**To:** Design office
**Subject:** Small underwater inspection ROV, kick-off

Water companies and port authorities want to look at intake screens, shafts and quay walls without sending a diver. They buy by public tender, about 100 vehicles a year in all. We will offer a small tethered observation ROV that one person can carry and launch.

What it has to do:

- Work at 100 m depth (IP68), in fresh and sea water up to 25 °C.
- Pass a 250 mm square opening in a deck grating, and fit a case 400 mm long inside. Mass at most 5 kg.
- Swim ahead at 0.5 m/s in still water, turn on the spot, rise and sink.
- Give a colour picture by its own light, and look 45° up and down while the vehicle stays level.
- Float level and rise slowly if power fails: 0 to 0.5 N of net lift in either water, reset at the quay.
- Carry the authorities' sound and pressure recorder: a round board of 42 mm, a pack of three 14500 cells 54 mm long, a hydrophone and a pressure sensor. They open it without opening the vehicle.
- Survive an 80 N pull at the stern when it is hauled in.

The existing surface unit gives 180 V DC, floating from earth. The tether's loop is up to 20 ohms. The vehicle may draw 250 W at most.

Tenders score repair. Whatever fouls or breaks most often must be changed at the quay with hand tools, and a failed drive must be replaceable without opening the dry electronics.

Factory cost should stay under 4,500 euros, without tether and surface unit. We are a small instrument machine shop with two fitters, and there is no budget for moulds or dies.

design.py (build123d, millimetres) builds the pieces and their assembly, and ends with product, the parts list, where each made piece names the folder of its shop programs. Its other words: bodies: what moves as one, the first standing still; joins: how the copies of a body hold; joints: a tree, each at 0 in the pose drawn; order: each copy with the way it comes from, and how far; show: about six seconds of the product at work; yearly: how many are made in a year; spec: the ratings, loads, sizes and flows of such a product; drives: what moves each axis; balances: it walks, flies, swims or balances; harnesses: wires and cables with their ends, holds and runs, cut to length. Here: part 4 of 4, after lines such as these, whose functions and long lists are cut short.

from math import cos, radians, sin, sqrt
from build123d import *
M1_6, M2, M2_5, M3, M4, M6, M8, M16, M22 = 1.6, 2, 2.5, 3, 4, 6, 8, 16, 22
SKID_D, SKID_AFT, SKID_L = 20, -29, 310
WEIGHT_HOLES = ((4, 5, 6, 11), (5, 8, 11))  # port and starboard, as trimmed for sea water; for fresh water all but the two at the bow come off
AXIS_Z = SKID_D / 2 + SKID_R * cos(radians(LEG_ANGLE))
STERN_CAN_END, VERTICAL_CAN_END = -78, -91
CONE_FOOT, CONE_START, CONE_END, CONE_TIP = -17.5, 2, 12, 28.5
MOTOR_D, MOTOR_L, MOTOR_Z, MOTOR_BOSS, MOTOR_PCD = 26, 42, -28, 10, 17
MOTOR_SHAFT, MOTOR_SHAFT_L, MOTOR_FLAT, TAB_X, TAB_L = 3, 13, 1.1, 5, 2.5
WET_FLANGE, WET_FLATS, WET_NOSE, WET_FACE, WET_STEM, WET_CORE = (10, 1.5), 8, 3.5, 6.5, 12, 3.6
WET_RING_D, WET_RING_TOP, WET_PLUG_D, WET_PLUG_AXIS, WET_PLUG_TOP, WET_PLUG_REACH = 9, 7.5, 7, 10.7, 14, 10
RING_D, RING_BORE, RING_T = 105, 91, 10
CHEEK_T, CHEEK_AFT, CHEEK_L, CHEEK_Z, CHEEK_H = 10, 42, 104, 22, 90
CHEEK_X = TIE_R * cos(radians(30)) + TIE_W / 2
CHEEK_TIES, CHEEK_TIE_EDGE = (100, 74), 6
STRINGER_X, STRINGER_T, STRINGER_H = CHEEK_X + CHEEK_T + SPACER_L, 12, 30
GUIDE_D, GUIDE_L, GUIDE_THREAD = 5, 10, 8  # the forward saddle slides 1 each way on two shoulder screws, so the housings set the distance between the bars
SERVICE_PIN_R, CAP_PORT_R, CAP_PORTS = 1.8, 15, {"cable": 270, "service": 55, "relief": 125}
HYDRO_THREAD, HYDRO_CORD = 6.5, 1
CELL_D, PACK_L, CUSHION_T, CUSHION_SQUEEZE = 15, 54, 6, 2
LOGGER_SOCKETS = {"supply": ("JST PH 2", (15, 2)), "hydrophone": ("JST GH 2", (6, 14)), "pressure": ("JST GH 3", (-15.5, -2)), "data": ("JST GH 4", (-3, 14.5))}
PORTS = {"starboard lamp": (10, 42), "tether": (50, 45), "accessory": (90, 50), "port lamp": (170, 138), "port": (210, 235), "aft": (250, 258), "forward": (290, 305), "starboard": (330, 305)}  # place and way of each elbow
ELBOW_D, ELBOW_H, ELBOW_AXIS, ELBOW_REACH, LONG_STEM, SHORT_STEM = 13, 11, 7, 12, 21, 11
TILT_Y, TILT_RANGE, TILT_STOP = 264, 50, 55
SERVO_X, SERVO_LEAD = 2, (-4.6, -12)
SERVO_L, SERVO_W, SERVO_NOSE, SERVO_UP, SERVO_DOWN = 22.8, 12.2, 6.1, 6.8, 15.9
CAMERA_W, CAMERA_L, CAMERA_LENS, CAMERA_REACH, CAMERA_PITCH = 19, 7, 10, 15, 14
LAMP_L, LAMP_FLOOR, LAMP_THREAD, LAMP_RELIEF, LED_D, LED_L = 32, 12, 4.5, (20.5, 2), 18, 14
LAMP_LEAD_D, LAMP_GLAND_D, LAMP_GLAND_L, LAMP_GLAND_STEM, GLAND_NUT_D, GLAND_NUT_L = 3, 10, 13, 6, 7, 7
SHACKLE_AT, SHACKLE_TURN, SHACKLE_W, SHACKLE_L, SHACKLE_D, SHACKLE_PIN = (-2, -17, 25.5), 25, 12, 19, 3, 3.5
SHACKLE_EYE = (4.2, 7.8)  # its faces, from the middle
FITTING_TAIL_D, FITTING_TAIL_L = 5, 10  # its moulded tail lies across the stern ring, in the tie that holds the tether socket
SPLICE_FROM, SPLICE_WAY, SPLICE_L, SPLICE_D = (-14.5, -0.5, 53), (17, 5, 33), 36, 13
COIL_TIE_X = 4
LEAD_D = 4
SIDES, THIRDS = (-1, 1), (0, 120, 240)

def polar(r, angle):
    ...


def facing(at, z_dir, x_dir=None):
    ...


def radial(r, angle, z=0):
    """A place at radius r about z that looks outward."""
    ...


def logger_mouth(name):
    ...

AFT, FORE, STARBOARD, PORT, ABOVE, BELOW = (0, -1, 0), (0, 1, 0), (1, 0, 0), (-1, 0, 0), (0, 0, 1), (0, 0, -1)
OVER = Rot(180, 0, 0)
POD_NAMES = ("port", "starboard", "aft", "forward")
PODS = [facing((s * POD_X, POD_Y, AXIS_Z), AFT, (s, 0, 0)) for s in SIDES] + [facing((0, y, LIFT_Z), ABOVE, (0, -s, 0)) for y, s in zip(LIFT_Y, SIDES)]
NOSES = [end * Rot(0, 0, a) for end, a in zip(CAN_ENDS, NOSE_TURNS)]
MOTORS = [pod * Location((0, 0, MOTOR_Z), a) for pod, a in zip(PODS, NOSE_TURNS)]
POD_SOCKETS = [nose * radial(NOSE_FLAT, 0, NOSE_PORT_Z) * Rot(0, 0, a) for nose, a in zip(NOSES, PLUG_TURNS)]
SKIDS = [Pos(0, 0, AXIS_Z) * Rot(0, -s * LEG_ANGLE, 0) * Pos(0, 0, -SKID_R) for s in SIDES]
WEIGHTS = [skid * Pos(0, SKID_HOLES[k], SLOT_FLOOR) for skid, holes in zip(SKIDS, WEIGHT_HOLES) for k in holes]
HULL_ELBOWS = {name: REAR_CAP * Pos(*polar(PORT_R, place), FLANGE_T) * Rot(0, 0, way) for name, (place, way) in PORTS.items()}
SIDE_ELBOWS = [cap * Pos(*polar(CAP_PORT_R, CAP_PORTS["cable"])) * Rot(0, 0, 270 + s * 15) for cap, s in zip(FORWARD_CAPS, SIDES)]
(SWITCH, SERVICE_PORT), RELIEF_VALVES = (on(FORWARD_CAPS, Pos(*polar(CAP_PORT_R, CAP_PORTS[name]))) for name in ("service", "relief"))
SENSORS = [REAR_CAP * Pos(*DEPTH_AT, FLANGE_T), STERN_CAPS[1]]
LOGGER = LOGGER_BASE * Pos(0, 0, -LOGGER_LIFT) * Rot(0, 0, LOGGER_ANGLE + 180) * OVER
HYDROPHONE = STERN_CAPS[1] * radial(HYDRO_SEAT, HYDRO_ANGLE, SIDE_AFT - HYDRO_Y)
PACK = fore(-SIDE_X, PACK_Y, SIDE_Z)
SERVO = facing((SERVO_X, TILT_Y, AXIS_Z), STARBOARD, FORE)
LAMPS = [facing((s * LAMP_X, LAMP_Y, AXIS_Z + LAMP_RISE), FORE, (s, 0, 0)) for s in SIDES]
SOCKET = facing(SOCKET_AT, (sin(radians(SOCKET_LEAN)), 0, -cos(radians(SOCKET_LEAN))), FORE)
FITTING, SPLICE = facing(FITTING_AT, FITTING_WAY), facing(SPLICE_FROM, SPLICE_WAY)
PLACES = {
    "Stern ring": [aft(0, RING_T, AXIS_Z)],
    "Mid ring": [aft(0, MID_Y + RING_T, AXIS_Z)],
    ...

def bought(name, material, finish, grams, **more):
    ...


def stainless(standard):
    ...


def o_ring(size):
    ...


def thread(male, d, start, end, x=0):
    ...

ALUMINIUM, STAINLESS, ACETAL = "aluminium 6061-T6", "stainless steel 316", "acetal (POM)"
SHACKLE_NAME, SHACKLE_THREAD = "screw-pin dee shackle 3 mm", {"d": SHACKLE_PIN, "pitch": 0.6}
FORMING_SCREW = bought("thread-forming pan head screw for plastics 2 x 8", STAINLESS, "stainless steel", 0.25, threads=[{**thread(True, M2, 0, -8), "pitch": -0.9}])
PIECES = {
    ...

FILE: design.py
    "Shackle bow": bought(SHACKLE_NAME, STAINLESS, "polished stainless steel", 3.7,
                          threads=[{**SHACKLE_THREAD, "male": False, "from": [-SHACKLE_EYE[0], 0, -SHACKLE_L], "to": [-SHACKLE_EYE[1], 0, -SHACKLE_L]}]),
    "Shackle pin": bought(SHACKLE_NAME, STAINLESS, "polished stainless steel", 1.7, threads=[{**SHACKLE_THREAD, "male": True, "from": [0, 0, -SHACKLE_EYE[0]], "to": [0, 0, -SHACKLE_EYE[1]]}]),
    "Can seal": o_ring("25.5x1.5"),
    "Stack cushion": o_ring("29x2"),
    "Pod socket seal": o_ring("6x1"),
    "Hydrophone seal": o_ring("6x1"),
    "Gland seal": o_ring("6x1"),
    "Lens seal": o_ring("15x1.5"),
    "Stem seal": o_ring("8x1.5"),
    "Dome seal": o_ring("64x1.5"),
    "Hull seal": o_ring("65x2"),
    "Cap seal": o_ring("54x2"),
    "Thrust washer": bought("small washer M4, 8 x 0.5 (ISO 7092)", STAINLESS, "stainless steel", 0.14),
    "Stem nut": stainless("ISO4035 M8"),
    "Stem washer": stainless("ISO7089 M8"),
    "Guide screw": bought("socket shoulder screw 5 x 10, M4", STAINLESS, "stainless steel", 4.2, threads=[thread(True, M4, 0, -GUIDE_THREAD)]),
    "Bumper screw": stainless("ISO7045 M3x18"),
    "Anode screw": stainless("ISO7045 M3x10"),
    "Strap screw": stainless("ISO7045 M3x16"),
    "Holder screw": stainless("ISO7045 M3x8"),
    "Converter screw": stainless("ISO7045 M3x8"),
    "Hub set screw": stainless("ISO4026 M3x4"),
    "Leg washer": stainless("ISO7089 M3"),
    "Bracket washer": stainless("ISO7089 M3"),
    "Leg screw": stainless("ISO4762 M3x45"),
    "Bar screw": stainless("ISO7380 M3x10"),
    "Motor screw": stainless("ISO10642 M2x6"),
    "Duct screw": bought("raised countersunk screw with cross recess, M2 x 8 (ISO 7047)", STAINLESS, "stainless steel", 0.22, threads=[thread(True, M2, -1, -8)]),
    "Ring screw": stainless("ISO7045 M3x18"),
    "Ring stud": stainless("ISO7045 M2x6"),
    "Cheek screw": stainless("ISO7045 M2x14"),
    "Spacer screw": stainless("ISO7045 M3x35"),
    "Yoke screw": stainless("ISO7045 M3x30"),
    "Post screw": stainless("ISO7045 M2x8"),
    "Weight screw": stainless("ISO7045 M3x16"),
    "Rail screw": stainless("ISO7045 M3x16"),
    "Tie bar screw": stainless("ISO7045 M1.6x5"),
    "Rear cap screw": stainless("ISO7045 M3x12"),
    "Dome screw": stainless("ISO7045 M3x18"),
    "Tray screw": stainless("ISO7045 M3x10"),
    "Power board screw": stainless("ISO7045 M3x18"),
    "Control board screw": stainless("ISO7045 M3x10"),
    "Mount screw": stainless("ISO7045 M3x6"),
    "Servo screw": FORMING_SCREW,
    "Horn screw": FORMING_SCREW,
    "Arm screw": FORMING_SCREW,
    "Cradle screw": stainless("ISO7045 M2x6"),
    "Bracket screw": stainless("ISO7045 M3x20"),
    "Lamp screw": stainless("ISO7045 M2.5x12"),
    "Saddle screw": stainless("ISO7045 M3x12"),
    "Logger screw": stainless("ISO7045 M3x8"),
}


# ---------------------------------------------------------------- order of assembly
def spot(place, x=0, y=0, z=0):
    return [round(v, 3) for v in (place * Pos(x, y, z)).position]


def way(place, x=0, y=0, z=0):
    return [round(v, 5) for v in (place * Pos(x, y, z)).position - place.position]


def copies(name, numbers=None):
    return [f"{name}-{n}" for n in numbers or range(1, len(PLACES[name]) + 1)]


def put(what, source=None, travel=40):
    return [{"put": what, "from": source, "travel": travel} if source else {"put": what}]


def fit(name, numbers=None, sense=1, travel=40):
    """Steps that bring these copies in along their own axes."""
    steps = {}
    for n in numbers or range(1, len(PLACES[name]) + 1):
        steps.setdefault(tuple(way(PLACES[name][n - 1], z=sense)), []).append(f"{name}-{n}")
    return [{"put": what, "from": source, "travel": travel} for source, what in steps.items()]


def fit_unit(name, part, numbers, travel=40):
    """The same for a bought unit of two pieces."""
    return [step for n in numbers for step in put([f"{name}-{n}", f"{name} {part}-{n}"], way(PLACES[name][n - 1], z=1), travel)]


def in_place(name, how, numbers=None):
    return [{"put": [copy], "in_place": how} for copy in copies(name, numbers)]


def group(name, steps):
    return [{"group": name, "steps": steps}]


def share(n, count):
    """The numbers of the n-th set of so many copies."""
    return list(range((n - 1) * count + 1, n * count + 1))


def pod_piece(name, n):
    return f"Stern {name}-{n}" if n < 3 else f"Vertical {name}-{n - 2}"


def propeller(n):
    return f"Propeller-{n}" if n < 4 else "Right-hand propeller-1"


def thruster_steps(n):
    name, out, back = POD_NAMES[n - 1], way(PODS[n - 1], z=1), way(PODS[n - 1], z=-1)
    motor = put([f"Motor-{n}", f"Motor shaft-{n}"]) + fit("Motor plate", [n]) + fit("Motor screw", share(n, 2)) + fit("Magnet hub", [n]) + fit("Hub set screw", [n]) + fit("Inner magnet", [n])
    cone_plate, nose_plate = copies("Stern clamp plate", share(n, 2)) if n < 3 else copies("Vertical clamp plate", share(n - 2, 2))
    cup = put([pod_piece("separating cup", n)]) + fit("Can seal", [2 * n - 1])
    nose = (put([pod_piece("nose cap", n)]) + fit("Can seal", [2 * n]) + fit("Stack cushion", [n]) + put([nose_plate], back)
            + fit("Pod socket seal", [n]) + fit_unit("Pod socket", "insert", [n]))
    bars = fit("Stern tie bar", share(n, 3), travel=110) if n < 3 else fit("Vertical tie bar", share(n - 2, 3), travel=120)
    rotor = put([f"Rotor bell-{n}"]) + fit("Propeller shaft", [n]) + fit("Outer magnet", [n], -1) + in_place("Magnet potting", "poured", [n])
    cone = put([pod_piece("tail cone", n)]) + fit("Shaft bush", share(n, 2)) + fit("Flood filter", share(n, 3)) + put([f"@{name} rotor"], back, 70)
    whole = (put([pod_piece("motor can", n)]) + put([f"@{name} motor"], out, 70) + put([f"@{name} cup"], out) + put([f"@{name} nose"], back) + put([f"@{name} cone"], out)
             + bars + put([cone_plate], out, 60) + fit("Tie bar screw", share(n, 6))
             + fit("Thrust washer", [n]) + fit("Drive pin", [n]) + fit("Duct strut", share(n, 3)) + fit("Duct", [n]) + fit("Duct screw", share(n, 3)))
    parts = {"motor": motor, "cup": cup, "nose": nose, "rotor": rotor, "cone": cone, "thruster": whole}
    return [step for part, steps in parts.items() for step in group(f"{name} {part}", steps)]


def seal_steps(name, n):
    return [step for k in share(n, 2) for step in fit(name, [k])]


def forward_cap_steps(n, unit, *more):
    fittings = fit("Stem seal", share(n, 3)) + fit_unit("Penetrator", "potting", [8 + n]) + fit_unit(*unit, [1]) + fit("Relief valve", [n])
    return group(f"forward cap {n}", put([f"Forward cap-{n}"]) + seal_steps("Cap seal", 2 + n) + fittings + fit("Stem washer", share(n, 3)) + fit("Stem nut", share(n, 3)) + list(more))


def side_steps(n, outward):
    lens = put([f"Lamp lens-{n}"]) + fit("Lens seal", [n])
    lamp = put([f"Lamp body-{n}"]) + fit("Gland seal", [n]) + fit_unit("Lamp gland", "nut", [n])
    side = (put([f"Stringer-{n}"]) + fit("Frame spacer", share(n, 2)) + fit("Side float", [n], -outward[0]) + fit("Pod post", share(n, 4)) + put([f"Lamp bracket-{n}"], outward)
            + fit("Bracket washer", share(n, 2)) + fit("Bracket screw", share(n, 2)) + put([f"@lamp {n}"], FORE) + fit("Lamp screw", share(n, 2)))
    return group(f"lens {n}", lens) + group(f"lamp {n}", lamp) + group(f"side {n}", side)


def skid_steps(n, legs):
    return group(f"skid {n}", put([f"Skid-{n}"]) + legs) + put([f"@skid {n}"], way(SKIDS[n - 1], z=-1))


def weight_steps():
    """Each weight comes in over its skid from outboard, and drops into the slot."""
    sides = [side for side, holes in zip(SIDES, WEIGHT_HOLES) for _ in holes]
    return [{"put": [copy], "path": [way(place, z=4), way(place, x=side * SKID_D), [side * 60, 0, 0]]} for copy, place, side in zip(copies("Trim weight"), WEIGHTS, sides)]


ORDER = [
    *[step for n in range(1, 5) for step in thruster_steps(n)],
    *group("camera", put(["Camera cradle-1"]) + fit("Camera") + fit("Cradle screw", [1, 2]) + fit("Servo horn") + fit("Horn screw")),
    *group("tilt unit", put(["Servo mount-1"]) + put(["Tilt servo-1", "Tilt servo output-1"], STARBOARD) + fit("Servo screw")
           + [{"put": ["@camera"], "path": [[3, 0, 0], [0, 40, 0]]}] + fit("Cradle arm", sense=-1) + fit("Arm screw") + fit("Cradle screw", [3])),
    *group("bow", put(["Bow cap-1"]) + seal_steps("Hull seal", 2)),
    *group("stern yoke", put(["Saddle-1"]) + fit("Stern bar") + fit("Saddle screw", [1, 2]) + fit("Frame spacer", [5, 6])),
    *group("lift unit", put(["Cheek-1"]) + put(["@aft thruster"], STARBOARD) + put(["@forward thruster"], STARBOARD, 60) + put(["Cheek-2"], STARBOARD) + fit("Cheek screw")),
    *side_steps(1, PORT),
    *side_steps(2, STARBOARD),
    *forward_cap_steps(1, ("Logger switch", "knob"), *fit("Battery pillar", [1, 2]), *fit("Battery board"), *fit("Battery pillar", [3, 4]), *fit("Battery holder", sense=-1), *fit("Holder screw", travel=80),
                       *put(["Battery cushion-1"], ABOVE), *put(["Logger battery-1"], ABOVE), *in_place("Battery tie", "tied")),
    *forward_cap_steps(2, ("Service socket", "insert"), *fit("Logger standoff"), *fit("Logger"), *fit("Logger screw")),
    *group("port cap", put(["Port cap-1"]) + seal_steps("Cap seal", 1)),
    *group("port housing", put(["Port tube-1"]) + put(["@forward cap 1"], FORE, 140) + put(["@port cap"], AFT)),
    *group("sensor head", put(["Sensor cap-1"]) + seal_steps("Cap seal", 2) + fit("Stem seal", [16]) + fit("Pressure sensor") + fit("Stem nut", [16]) + fit("Sensor guard")),
    *group("starboard housing", put(["Starboard tube-1"]) + put(["@sensor head"], AFT, 60) + fit("Hydrophone seal")
           + put(["Hydrophone-1", "Hydrophone head-1"], way(HYDROPHONE, z=1)) + put(["@forward cap 2"], FORE, 60)),
    # The hull is built up from its rear cap.
    *put(["Rear cap-1"]), *seal_steps("Hull seal", 1), *fit("Stem seal", [*range(7, 16), 17]), *fit("Depth sensor"),
    *fit_unit("Penetrator", "potting", range(1, 9)), *fit("Vent valve"), *fit("Stem nut", range(7, 16)),
    *put(["Tray-1"], FORE), *fit("Tray screw"),
    *put(["@tilt unit"], ABOVE), *fit("Mount screw"),
    *fit("Converter thermal pad"), *fit("Converter"), *fit("Converter screw"), *fit("Power board spacer"), *fit("Power board"), *fit("Power board screw"),
    *fit("Bridge gap pad"), *fit("Control board spacer"), *fit("Control board"), *fit("Control board screw"),
    *fit("Hull tube", travel=140), *put(["Mid ring-1"], FORE, 140), *fit("Rear cap screw"), *put(["Anode strap-1"], BELOW), *fit("Strap screw"),
    *put(["Bow ring-1"], FORE, 50), *put(["@bow"], FORE, 50), *fit("Dome seal"), *fit("Dome window"), *fit("Dome ring"), *fit("Dome screw"),
    # The frame closes round it.
    *fit("Forward saddle"), *fit("Guide screw"),
    *put(["@side 1"], PORT), *fit("Ring screw", [5, 6, 9]), *put(["@lift unit"], AFT, 160), *fit("Spacer screw", [1, 2]),
    *put(["@side 2"], STARBOARD), *fit("Ring screw", [7, 8, 10]), *fit("Spacer screw", [3, 4]),
    *put(copies("Bumper"), FORE, 50), *fit("Bumper screw"),
    *fit("Stern ring"), *fit("Ring screw", [1, 2, 3]), *fit("Ring stud"),
    *skid_steps(1, fit("Steel leg") + fit("Leg sleeve") + fit("Leg", [1])), *skid_steps(2, fit("Leg", [2, 3])),
    *fit("Leg washer"), *fit("Leg screw", travel=60),
    *put(["Float-1"], ABOVE, 60), *put(["Float rail-1"], PORT), *put(["Float rail-2"], STARBOARD), *fit("Rail screw"), *in_place("Rail tie", "tied"),
    # Payload, stern thrusters and bridle
    *put(["@stern yoke"], AFT), *fit("Yoke screw", [1, 2]),
    *put(["@port housing"], PORT, 80), *put(["@starboard housing"], STARBOARD, 110), *fit("Forward bar"), *fit("Saddle screw", [3, 4]), *fit("Bar screw"), *fit("Ring screw", [4]),
    *fit("Data socket cap", travel=15),
    *put(["@port thruster"], PORT), *put(["@starboard thruster"], STARBOARD), *fit("Post screw", travel=15),
    *fit_unit("Pod plug", "ring", range(1, 5), 12), *fit("LED module"), *put(["@lens 1"], FORE), *put(["@lens 2"], FORE), *fit("Lamp bezel"),
    *put(["Foam block-1"], AFT), *in_place("Foam tie", "tied"), *in_place("Hanger tie", "tied"),
    *fit("Accessory socket", travel=50),
    *put(["Cable splice-1"], AFT, 70),  # it hangs between its own two cables
    *put(["Tether socket boot-1", "Tether socket-1", "Blind plug nut-1", "Blind plug-1", "Blind plug boot-1"], AFT, 60),
    *in_place("Socket tie", "tied"), *in_place("Coil tie", "tied"),
    *put(["Shackle bow-1", "Shackle pin-1"], AFT), *in_place("Bridle", "tied"),
    # What is changed at the waterside goes on last: propellers, anode and ballast.
    *[step for n, pod in enumerate(PODS, 1) for step in put([propeller(n)], way(pod, z=1), 90)], *fit("Spinner", travel=80),
    *fit("Anode"), *fit("Anode screw"), *weight_steps(), *fit("Weight screw"),
]

# ---------------------------------------------------------------- what moves and what holds
# The two ring magnets lock pole to pole through the separating cup, without touching: each rotor is one body here
ROTOR_PIECES = ("Motor shaft", "Magnet hub", "Hub set screw", "Inner magnet", "Outer magnet", "Magnet potting", "Rotor bell", "Propeller shaft", "Thrust washer", "Drive pin", "Spinner")
POD_JOINS = [("Inner magnet", "Magnet hub", "glue"), ("Outer magnet", "Rotor bell", "glue"), ("Magnet potting", "Rotor bell", "glue"),
             ("Propeller shaft", "Rotor bell", "press"), ("Drive pin", "Propeller shaft", "press")]
PEGS = {"Skid-1": ["Steel leg-1", "Leg-1"], "Skid-2": copies("Leg", [2, 3]), "Saddle-1": copies("Frame spacer", [5, 6]),
        **{f"Stringer-{n}": copies("Frame spacer", share(n, 2)) for n in (1, 2)}}
# Screws in metal go in with removable threadlocker, which is not listed as a join
JOINS = [
    *[[f"Motor plate-{n}", pod_piece("motor can", n), "press"] for n in range(1, 5)],
    *[[f"{a}-{n}", f"{b}-{n}", how] for n in range(1, 5) for a, b, how in POD_JOINS],
    *[[bush, pod_piece("tail cone", n), "press"] for n in range(1, 5) for bush in copies("Shaft bush", share(n, 2))],  # sold 0.1 oversize, drawn as fitted
    *[[copy, pod_piece("tail cone", n), "press"] for n in range(1, 5) for name in ("Duct strut", "Flood filter") for copy in copies(name, share(n, 3))],
    *[[copy, base, "press"] for base, pegged in PEGS.items() for copy in pegged],
    *[[f"Side float-{n}", spacer, "press"] for n in (1, 2) for spacer in copies("Frame spacer", share(n, 2))],
    *[[f"LED module-{n}", f"Lamp body-{n}", "glue"] for n in (1, 2)],
    *[[tie, other, "tie"] for tie in copies("Battery tie") for other in ("Logger battery-1", "Battery holder-1")], ["Battery cushion-1", "Battery holder-1", "glue"],
    ["Converter-1", "Power board-1", "solder"],
    *[[pad, "Tray-1", "glue"] for pad in copies("Bridge gap pad")],
    ["Leg sleeve-1", "Steel leg-1", "glue"],
    *[[tie, rail, "tie"] for tie, rail in zip(copies("Rail tie"), copies("Float rail", (2, 1, 1, 2)))],  # each pair is one loop through the lugs of both rails
    ["Foam tie-1", "Foam block-1", "tie"], ["Foam tie-1", "Saddle-1", "tie"], ["Hanger tie-1", "Foam block-1", "tie"], ["Hanger tie-1", "Rail tie-2", "tie"],
    ["Socket tie-1", "Stern ring-1", "tie"], ["Socket tie-1", "Tether socket boot-1", "tie"], ["Socket tie-1", "Accessory socket-1", "tie"], ["Coil tie-1", "Stern ring-1", "tie"],
    ["Bridle-1", "Stern ring-1", "linked"], ["Shackle bow-1", "Bridle-1", "linked"],  # the rope is knotted through eyes and shackle
]


# ---------------------------------------------------------------- wiring
def end(copy, by, place, **more):
    """Where wires leave a piece, along the z axis of that place."""
    return {"on": copy, "by": by, "at": spot(place), "out": way(place, z=1), "row": way(place, x=1), **more}


def wet_end(copy, elbow, reach=ELBOW_REACH, axis=ELBOW_AXIS):
    return end(copy, "mould", elbow * radial(reach, 0, axis))


def dry_end(copy, place, stem=LONG_STEM):
    return end(copy, "lead", place * Pos(0, 0, -stem) * OVER)


def hull_port(name):
    return f"Penetrator potting-{list(PORTS).index(name) + 1}", HULL_ELBOWS[name]


def control(ref, **more):
    return {"board": "Control board-1", "ref": ref, **more}


def battery_board(ref):
    return {"board": "Battery board-1", "ref": ref}


def threaded(plug):
    """Its housing goes on the crimped contacts after they have passed hole and nut."""
    return {**plug, "fitted_in_place": True}


def service_end(pins):
    back = SERVICE_PORT * Pos(0, 0, -LONG_STEM) * OVER
    return end("Service socket insert-1", "solder", back, pins={str(pin): spot(back, *polar(SERVICE_PIN_R, 45 * pin)) for pin in pins})


def logger_end(name):
    return end("Logger-1", LOGGER_SOCKETS[name][0], LOGGER * logger_mouth(name))


def cable(first, second, cores, size=0.25, d=LEAD_D):
    """cores: net, colour and current of each, by pin."""
    return {"kind": f"{len(cores)}x{size} twisted flex cable, polyurethane", "d": d, "from": first, "to": second,
            "cores": [[net, str(pin), str(pin), colour, amps] for pin, (net, colour, amps) in enumerate(cores, 1)]}


def wet_lead(name, after, first, second, route, cores, holds=None, **sizes):
    return {"name": name, "after": after, "ends": {"a": first, "b": second}, "holds": holds or {}, "runs": [["a", *route, "b"]], "cables": [cable("a", "b", cores, **sizes)]}


def dry_lead(name, after, first, second, route, size, cores, pins=None, cover="twisted"):
    wires = [[net, f"a.{k}", f"b.{pins[k - 1] if pins else k}", f"{size} {colour}", amps] for k, (net, colour, amps) in enumerate(cores, 1)]
    return {"name": name, "after": after, "ends": {"a": first, "b": second}, "runs": [{"via": ["a", *route, "b"], **({"cover": cover} if cover else {})}], "wires": wires}

def thruster_leads(n):
    name, plug = POD_NAMES[n - 1], THRUSTER_PLUGS[POD_NAMES[n - 1]]
    cores = [(f"M{plug - 1}A", "red", 1.1), (f"M{plug - 1}B", "blue", 1.1)]
    pod, tabs = (f"Pod socket insert-{n}", POD_SOCKETS[n - 1]), MOTORS[n - 1] * Pos(0, 0, -MOTOR_L - TAB_L) * OVER
    length, rise = (76, 0) if n < 3 else (82, STERN_CAN_END - VERTICAL_CAN_END)
    coil = [spot(NOSES[n - 1], *polar(r, angle), z + rise * (angle - MOTOR_TAIL[0][1]) / (MOTOR_TAIL[-1][1] - MOTOR_TAIL[0][1])) for r, angle, z in MOTOR_TAIL]
    return [dry_lead(f"{name} motor tails", f"@{name} motor", {**dry_end(*pod, WET_STEM), "row": way(tabs, y=1)}, end(f"Motor-{n}", "solder", tabs, pitch=2 * TAB_X), [length, *coil], "AWG26 silicone", cores, cover=None),
            wet_lead(f"{name} thruster cable", f"Pod plug-{n}", wet_end(*hull_port(name)), wet_end(f"Pod plug-{n}", POD_SOCKETS[n - 1], WET_PLUG_REACH, WET_PLUG_AXIS), WET_ROUTES[name], cores),
            dry_lead(f"{name} thruster tails", "Control board screw-1", dry_end(*hull_port(name)), threaded(control(f"J{plug}", keyed="by numbered sleeves")), DRY_ROUTES[name], "AWG24 silicone", cores)]


def lamp_leads(n, name):
    """The cable is pushed through the slack gland, soldered to the module ahead of the lamp, drawn back and clamped."""
    cores, module = [("LAMP24", "red", 0.21), ("LAMP", "black", 0.21)], f"LED module-{n}"
    gland = {"by": f"Lamp gland nut-{n}", "at": spot(LAMPS[n - 1], z=2 - LAMP_GLAND_L), "along": FORE, "after": module}
    return [wet_lead(f"{name} cable", "Pod plug-4", wet_end(*hull_port(name)), end(module, "solder", LAMPS[n - 1] * Pos(0, 0, LAMP_FLOOR) * OVER, pitch=2),
                     [*WET_ROUTES[name], "gland", 22], cores, {"gland": gland}, size=0.14, d=LAMP_LEAD_D),
            dry_lead(f"{name} tails", "Control board screw-1", dry_end(*hull_port(name)), threaded(control(f"J{5 + n}")), DRY_ROUTES[name], "AWG28 silicone", cores)]


def on_pylon(x):
    return {"tie": "Stern ring-1", "at": [x, RING_T + LEAD_D / 2 + 0.6, AXIS_Z + RING_BORE / 2 + 3], "along": [0.05, 0.05, -1]}


def to_port(route):
    return [[-stop[0], *stop[1:]] if isinstance(stop, list) else stop for stop in route]


def in_coil(y, z):
    return {"by": "Coil tie-1", "at": [COIL_TIE_X, y, z], "along": PORT}


def on_stringer(n, y):
    return {"tie": f"Stringer-{n}", "at": [SIDES[n - 1] * (STRINGER_X + 3), y, AXIS_Z + (STRINGER_H + LEAD_D) / 2 + 0.1], "along": AFT}


# Free lengths, and the points that the fitter leads each run through
WET_ROUTES = {
    "starboard": [82, [39, 151, 47], [55, 143, 45], [70, 130, 51]],
    "aft": [88, [-15, 152, 28], [-19, 146, 16], [-22, 132, 13], [-23, 110, 12.5]],
    "forward": [35.5, [20.5, 153, 36], [20.8, 153, 28], [16.5, 153, 21]],
    "starboard lamp": [112, [47, 149, 102], [59, 140, 97], [64, 143, 83], [66, 158, 79], [73, 172, 86], [84, 180, 94]],
}
DRY_ROUTES = {
    "starboard": [43, [23, 188, 62], [21.5, 197, 57], [16, 200, 53], [14.5, 194, 53]],
    "forward": [41, [9.5, 190, 51], [9, 199, 53], [4.5, 199, 51], [4.4, 193, 52]],
    "starboard lamp": [38, [28, 190, 84], [31.5, 200, 79], [31.5, 207, 71]],
    "tether": [20, [12, 187, 100]],
    "accessory": [80, [4, 190, 106], [18, 200, 106], [27, 211, 97], [31, 217, 84], [31.5, 220, 73]],
    "depth": [80, [0, 184, 72.5], [0, 193, 73.7], [0, 206, 73.7], [-8, 214, 73.7], [-26, 217, 73.6], [-31.5, 218, 71]],
    "link": [76, [-4, 241, 104], [-14, 240, 105], [-25, 238, 96], [-31, 236, 82], [-31, 235, 71]],
    "servo": [60, [-6, 239, 73.7], [12, 233, 73.7], [27, 231, 73.6], [31.5, 231, 71]],
    "camera": [60, [20, 279, 79.6], [24, 264, 78], [28, 254, 75], [31.5, 245, 72]],
}
WET_ROUTES.update({"port": to_port(WET_ROUTES["starboard"]), "port lamp": to_port(WET_ROUTES["starboard lamp"])})
DRY_ROUTES.update({"port": to_port(DRY_ROUTES["starboard"]), "aft": to_port(DRY_ROUTES["forward"]), "port lamp": to_port(DRY_ROUTES["starboard lamp"])})
MOTOR_TAIL = [(4.5, 170, -9), (6.5, 190, -4.8), (7.3, 270, -3), (7.3, 360, -2), (7.3, 450, -1), (7.3, 540, 0.2), (6, 620, 1)]  # up the well, and a turn of slack in the nose cap
BATTERY_LEAD = [(13, 80, 9), (19, 90, 13), (12, 110, 15)]  # a bight of slack between holder and board
THRUSTER_PLUGS = {"port": 2, "aft": 3, "forward": 4, "starboard": 5}
TETHER_CORES = [("TETHER", "brown", 1), ("RETURN", "blue", 1)]  # core and screen of a coaxial lead
ACCESSORY_CORES = [("AUX", "red", 0.5), ("GND", "black", 0.5), ("TX", "white", 0.01), ("RX", "green", 0.01)]
BATTERY_CORES = [("SWITCHED", "red", 0.05), ("PACK-", "black", 0.3), ("CHARGE", "orange", 0.3), ("THERMISTOR", "white", 0.001)]
USB_CORES = [("VBUS", "red", 0.1), ("D-", "white", 0.01), ("D+", "green", 0.01), ("PACK-", "black", 0.3)]

# Each wet cable comes moulded into its penetrator, and its cores go on through the potting as the dry tails of the same nets.
# Its far end hangs free until the frame stands: then it is plugged into a thruster, or clamped in a lamp.
# Rails
#   180 V at the surface unit, whose switch stops all drives: tether socket, tether cable, power board J1, 2 A fuse, converter, which works down to 120 V.
#     The tether's loop is 20 ohms at most (140 m of 2 x 0.25 mm2, or 200 m of 2 x 0.35): that leaves 160 V at the steady 153 W (0.96 A), and 144 V at the peak of 250 W (1.73 A).
#     Under 135 V an optocoupler at the converter's input raises SAG, and the controller eases the thrusters.
#     This rail floats: the surface unit isolates it, and its insulation monitor trips on a leak to hull or water. On the power board it keeps 6 mm from the 24 V side and from the screws.
#   24 V, 5.4 A, 9.4 A with all bridges at their limit: converter of 10.4 A, power board J2, link, control board J1.
#   5 V, 1 A and 3.3 V: regulators U6 and U11 on the control board.
#   11.1 V, 0.05 A: logger battery, battery board J1, 0.75 A fuse, logger switch on J2, J3, battery cable, splice, logger cable, logger.
#     The charger (0.3 A) goes on pins 2, 3 (thermistor) and 8 of the service socket and reaches the pack through a blocking diode: with the cap off, no contact is live.
# Loads
#   Thruster motors, 1.1 A and limited to 2.1 A: H-bridges U2 to U5, plugs J2 to J5, thruster tails, thruster cables, pod plugs, motor tails.
#   Lamps, 0.21 A each: 0.75 A fuse F2, switch Q1, plugs J6 and J7, lamp tails, lamp cables.
#   Depth sensor J8, accessory socket J9 (fused at 0.5 A), tilt servo J10 and camera J11, each by its own lead.
#   Hydrophone and pressure sensor: inputs of the logger, which is read by USB at pins 5 to 8 of the service socket.
HARNESSES = [
    *[lead for n in range(1, 5) for lead in thruster_leads(n)],
    *lamp_leads(1, "port lamp"),
    *lamp_leads(2, "starboard lamp"),
    dry_lead("tether tails", "Control board screw-1", dry_end(*hull_port("tether")), threaded({"board": "Power board-1", "ref": "J1"}), DRY_ROUTES["tether"], "AWG24 silicone", TETHER_CORES, pins=(3, 1)),
    dry_lead("accessory tails", "Control board screw-1", dry_end(*hull_port("accessory")), threaded(control("J9")), DRY_ROUTES["accessory"], "AWG28 silicone", ACCESSORY_CORES),
    dry_lead("depth sensor lead", "Control board screw-1", dry_end("Depth sensor-1", SENSORS[0], SHORT_STEM), threaded(control("J8")), DRY_ROUTES["depth"], "AWG28 silicone",
             [("+5V", "red", 0.01), ("GND", "black", 0.01), ("PRESSURE", "white", 0.001)]),
    dry_lead("link", "Control board screw-1", {"board": "Power board-1", "ref": "J2", "out": ABOVE}, control("J1"), DRY_ROUTES["link"], "AWG20 silicone",
             [("LINE", "yellow", 0.02), ("GND", "black", 2.7), ("GND", "black", 2.7), ("+24V", "red", 2.7), ("+24V", "red", 2.7), ("SAG", "white", 0.001)], cover=None),
    dry_lead("servo lead", "Control board screw-1", end("Tilt servo-1", "lead", SERVO * facing((SERVO_NOSE - SERVO_L, *SERVO_LEAD), PORT, ABOVE)), control("J10", keyed="by colour"), DRY_ROUTES["servo"], "AWG28 silicone",
             [("TILT", "orange", 0.001), ("+5V", "red", 0.25), ("GND", "brown", 0.25)], cover=None),
    dry_lead("camera lead", "Control board screw-1", end("Camera-1", "lead", PLACES["Camera"][0] * radial(CAMERA_W / 2, 180, CAMERA_L / 2)), control("J11", keyed="by colour"), DRY_ROUTES["camera"], "AWG30 silicone",
             [("VIDEO", "yellow", 0.02), ("+5V", "red", 0.12), ("GND", "black", 0.12)]),
    {"name": "tether and accessory cables", "after": "Coil tie-1",
     "ends": {"hull1": wet_end(*hull_port("tether")), "hull2": wet_end(*hull_port("accessory")),
              "tether": end("Tether socket boot-1", "mould", SOCKET * OVER), "accessory": end("Accessory socket-1", "mould", FITTING * Pos(0, 0, -FITTING_TAIL_L) * OVER)},
     "holds": {**{f"tie{k}": {"tie": "Cheek-2", "at": [CHEEK_X + CHEEK_T - 2, y, CHEEK_Z + CHEEK_H + 3.5], "along": AFT} for k, y in enumerate(CHEEK_TIES, 1)},
               "tie3": on_pylon(3), "tie4": on_pylon(8), "coil1": in_coil(2.5, 36.4), "coil2": in_coil(-2.1, 31.5),
               "tie5": {"tie": "Stringer-1", "at": [LEAD_D / 2 + 0.2 - STRINGER_X, 27, AXIS_Z + STRINGER_H / 2 - 3], "along": FORE}},
     "runs": [["hull1", 65, [33, 147, 116], [34, 130, 118], "tie1"], ["hull2", 68, [17, 147, 120], [23, 130, 119], "tie1"], ["tie1", 26, "tie2"],
              ["tie2", 95, [24, 52, 122], [17, 37, 140], [7, 22, 146], "tie3", 110, [8, 15, 88], [19, 12, 58], [16, 5, 41], "coil1", 170, [-7, 7, 37.5], [-18, 17, 40], [-30, 25, 54], [-35, 25, 80], [-33, 28, 108], [-33, 21, 124], [-35, 7, 130], [-37, -4, 124], "tether"],
              ["tie2", 95, [29, 52, 121], [23, 35, 138], [13, 21, 144], "tie4", 120, [14, 15, 86], [25, 8, 56], [20, -2, 38], "coil2", 101, [-5, -2, 34.5], [-12, 4, 41], [-19, 13, 48], [-29, 16, 64], [-35, 15, 81], "tie5", 65, [-42, 39, 97], [-42, 43, 108], [-41, 37, 119], [-41, 26, 121], "accessory"]],
     "cables": [cable("hull1", "tether", TETHER_CORES), cable("hull2", "accessory", ACCESSORY_CORES, 0.14)]},
    wet_lead("battery cable", "Coil tie-1", wet_end("Penetrator potting-9", SIDE_ELBOWS[0]), end("Cable splice-1", "mould", SPLICE * OVER),
             [72, [-57, 164, 108], [-53, 146, 106], "tie1", 48, "tie2", 115, [-39, 52, 106], [-24, 38, 132], [-11, 23, 145], "tie3", 139, [4, 19, 100], [19, 21, 78], [32, 8, 58], [31, -3, 41], [20, -3, 28], "coil", 42, [-10, -3, 30], [-17, -2, 42]],
             BATTERY_CORES, {"tie1": on_stringer(1, 122), "tie2": on_stringer(1, 76), "tie3": on_pylon(-2), "coil": in_coil(-2.1, 27)}, size=0.14),
    wet_lead("logger cable", "Coil tie-1", wet_end("Penetrator potting-10", SIDE_ELBOWS[1]), end("Cable splice-1", "mould", SPLICE * Pos(0, 0, SPLICE_L)),
             [72, [57, 164, 108], [53, 146, 106], "tie1", 48, "tie2", 110, [44, 45, 103], [33, 21, 109], [20, 11, 107], [9, 7, 97]], BATTERY_CORES, {"tie1": on_stringer(2, 122), "tie2": on_stringer(2, 76)}, size=0.08, d=3.3),
    dry_lead("battery lead", "Battery tie-2", end("Logger battery-1", "lead", PACK * Pos(0, CELL_D / 2, PACK_L)), battery_board("J1"), [50, *[spot(PACK, *polar(r, angle), PACK_L + z) for r, angle, z in BATTERY_LEAD]],
             "AWG26 silicone", [("PACK+", "red", 0.3), ("PACK-", "black", 0.3), ("THERMISTOR", "white", 0.001)]),
    dry_lead("switch lead", "Battery pillar-3", dry_end("Logger switch-1", SWITCH), threaded(battery_board("J2")), [36, [-71, 133, 167], [-66, 127, 173]], "AWG26 silicone", [("FUSED", "red", 0.05), ("SWITCHED", "red", 0.05)]),
    dry_lead("battery tails", "Battery pillar-3", dry_end("Penetrator potting-9", SIDE_ELBOWS[0]), threaded(battery_board("J3")), [31, [-63.5, 133, 130], [-63.5, 127, 125.5]], "AWG26 silicone", BATTERY_CORES),
    {"name": "logger tails", "after": "Logger screw-1",
     "ends": {"stem": dry_end("Penetrator potting-10", SIDE_ELBOWS[1]), "logger": threaded(logger_end("supply")), "socket": service_end((2, 3))},
     "runs": [{"via": ["stem", 75, [56, 134, 136], [44, 126, 134.5], [45, 114, 135], [53, 105.5, 135], "logger"], "cover": "twisted"}, ["stem", 50, [60, 133, 140], [54, 133, 155], "socket"]],
     "wires": [["SWITCHED", "stem.1", "logger.1", "AWG26 silicone red", 0.05], ["PACK-", "stem.2", "logger.2", "AWG26 silicone black", 0.3],
               ["CHARGE", "stem.3", "socket.2", "AWG26 silicone orange", 0.3], ["THERMISTOR", "stem.4", "socket.3", "AWG26 silicone white", 0.001]]},
    dry_lead("data lead", "Logger screw-1", logger_end("data"), service_end(range(5, 9)), [80, [81.5, 109, 138.5], [84.5, 121, 137], [80, 132, 138], [63, 134, 150]], "AWG28 silicone", USB_CORES, pins=range(5, 9)),
    dry_lead("pressure sensor lead", "Hydrophone-1", dry_end("Pressure sensor-1", SENSORS[1]), threaded(logger_end("pressure")), [190, [80, 22, 160], [47, 52, 160], [80, 82, 160]], "AWG28 silicone",
             [("EXCITE", "red", 0.01), ("PACK-", "black", 0.01), ("HEAD", "white", 0.001)]),
    dry_lead("hydrophone lead", "Hydrophone-1", dry_end("Hydrophone-1", HYDROPHONE, HYDRO_THREAD), threaded(logger_end("hydrophone")),
             [200, [57, -6, 140], [80, 14, 139], [47, 40, 139], [80, 66, 139], [60, 88, 139]], "AWG30 silicone",
             [("SOUND", "white", 0.001), ("PACK-", "black", 0.001)]),
]

product = {
    "name": "Micro underwater ROV",
    "yearly": 100,
    "pieces": PIECES,
    "bodies": {
        "frame": ["Stern ring-1"],
        **{f"{name} rotor": [propeller(n), *[f"{piece}-{n}" for piece in ROTOR_PIECES]] for n, name in enumerate(POD_NAMES, 1)},
        "camera": ["Tilt servo output-1", "Servo horn-1", "Camera cradle-1", "Cradle arm-1", "Camera-1", *copies("Horn screw"), *copies("Cradle screw"), *copies("Arm screw")],
    },
    "joins": JOINS,
    "joints": [
        *[{"name": f"{name} propeller", "type": "hinge", "on": "frame", "moves": f"{name} rotor", "at": spot(pod, z=CONE_END), "axis": way(pod, z=1)} for name, pod in zip(POD_NAMES, PODS)],
        {"name": "camera tilt", "type": "hinge", "on": "frame", "moves": "camera", "at": spot(SERVO), "axis": STARBOARD, "range": [-TILT_RANGE, TILT_RANGE]},
    ],
    # At 5900 rpm a 39 mm propeller with a thrust coefficient of 0.24 gives 5.3 N and takes 0.029 N m; bushes and bell take 0.003.
    # The controller holds each motor to its rated 1.1 A. The peak is the bridge's limit of 2.1 A, at which a fouled motor is stopped
    # after half a second; the coupling holds 0.125 N m, and slips only when the blades strike something: that is about 20 MPa in one blade's root, of 100.
    "drives": [
        *[{"joint": f"{name} propeller", "by": [f"Motor-{n}", f"Motor shaft-{n}"], "rated": 0.032, "peak": 0.06, "speed": 36000} for n, name in enumerate(POD_NAMES, 1)],
        {"joint": "camera tilt", "by": ["Tilt servo-1", "Tilt servo output-1"], "rated": 0.06, "peak": 0.18, "speed": 300},
    ],
    "balances": True,
    "harnesses": HARNESSES,
    "order": ORDER,
    "show": [
        {"light": True, "move": {"aft propeller": 720, "forward propeller": -720, "camera tilt": -TILT_RANGE}, "seconds": 2},
        {"move": {"port propeller": 1080, "starboard propeller": 1080, "aft propeller": 900, "forward propeller": -900, "camera tilt": TILT_RANGE}, "seconds": 2.5},
        {"move": {"port propeller": 1800, "starboard propeller": 360, "aft propeller": 0, "forward propeller": 0, "camera tilt": 0}, "seconds": 2},
    ],
    "spec": {"grams": 3900, "depth_m": 100, "volts": 180, "watts": 250, "ip": 68,
             "loads": [{"on": "Stern ring-1", "newtons": 80, "way": AFT}, *[{"on": pod_piece("tail cone", n), "newtons": 5.5, "way": way(pod, z=-1)} for n, pod in enumerate(PODS, 1)]]},
}
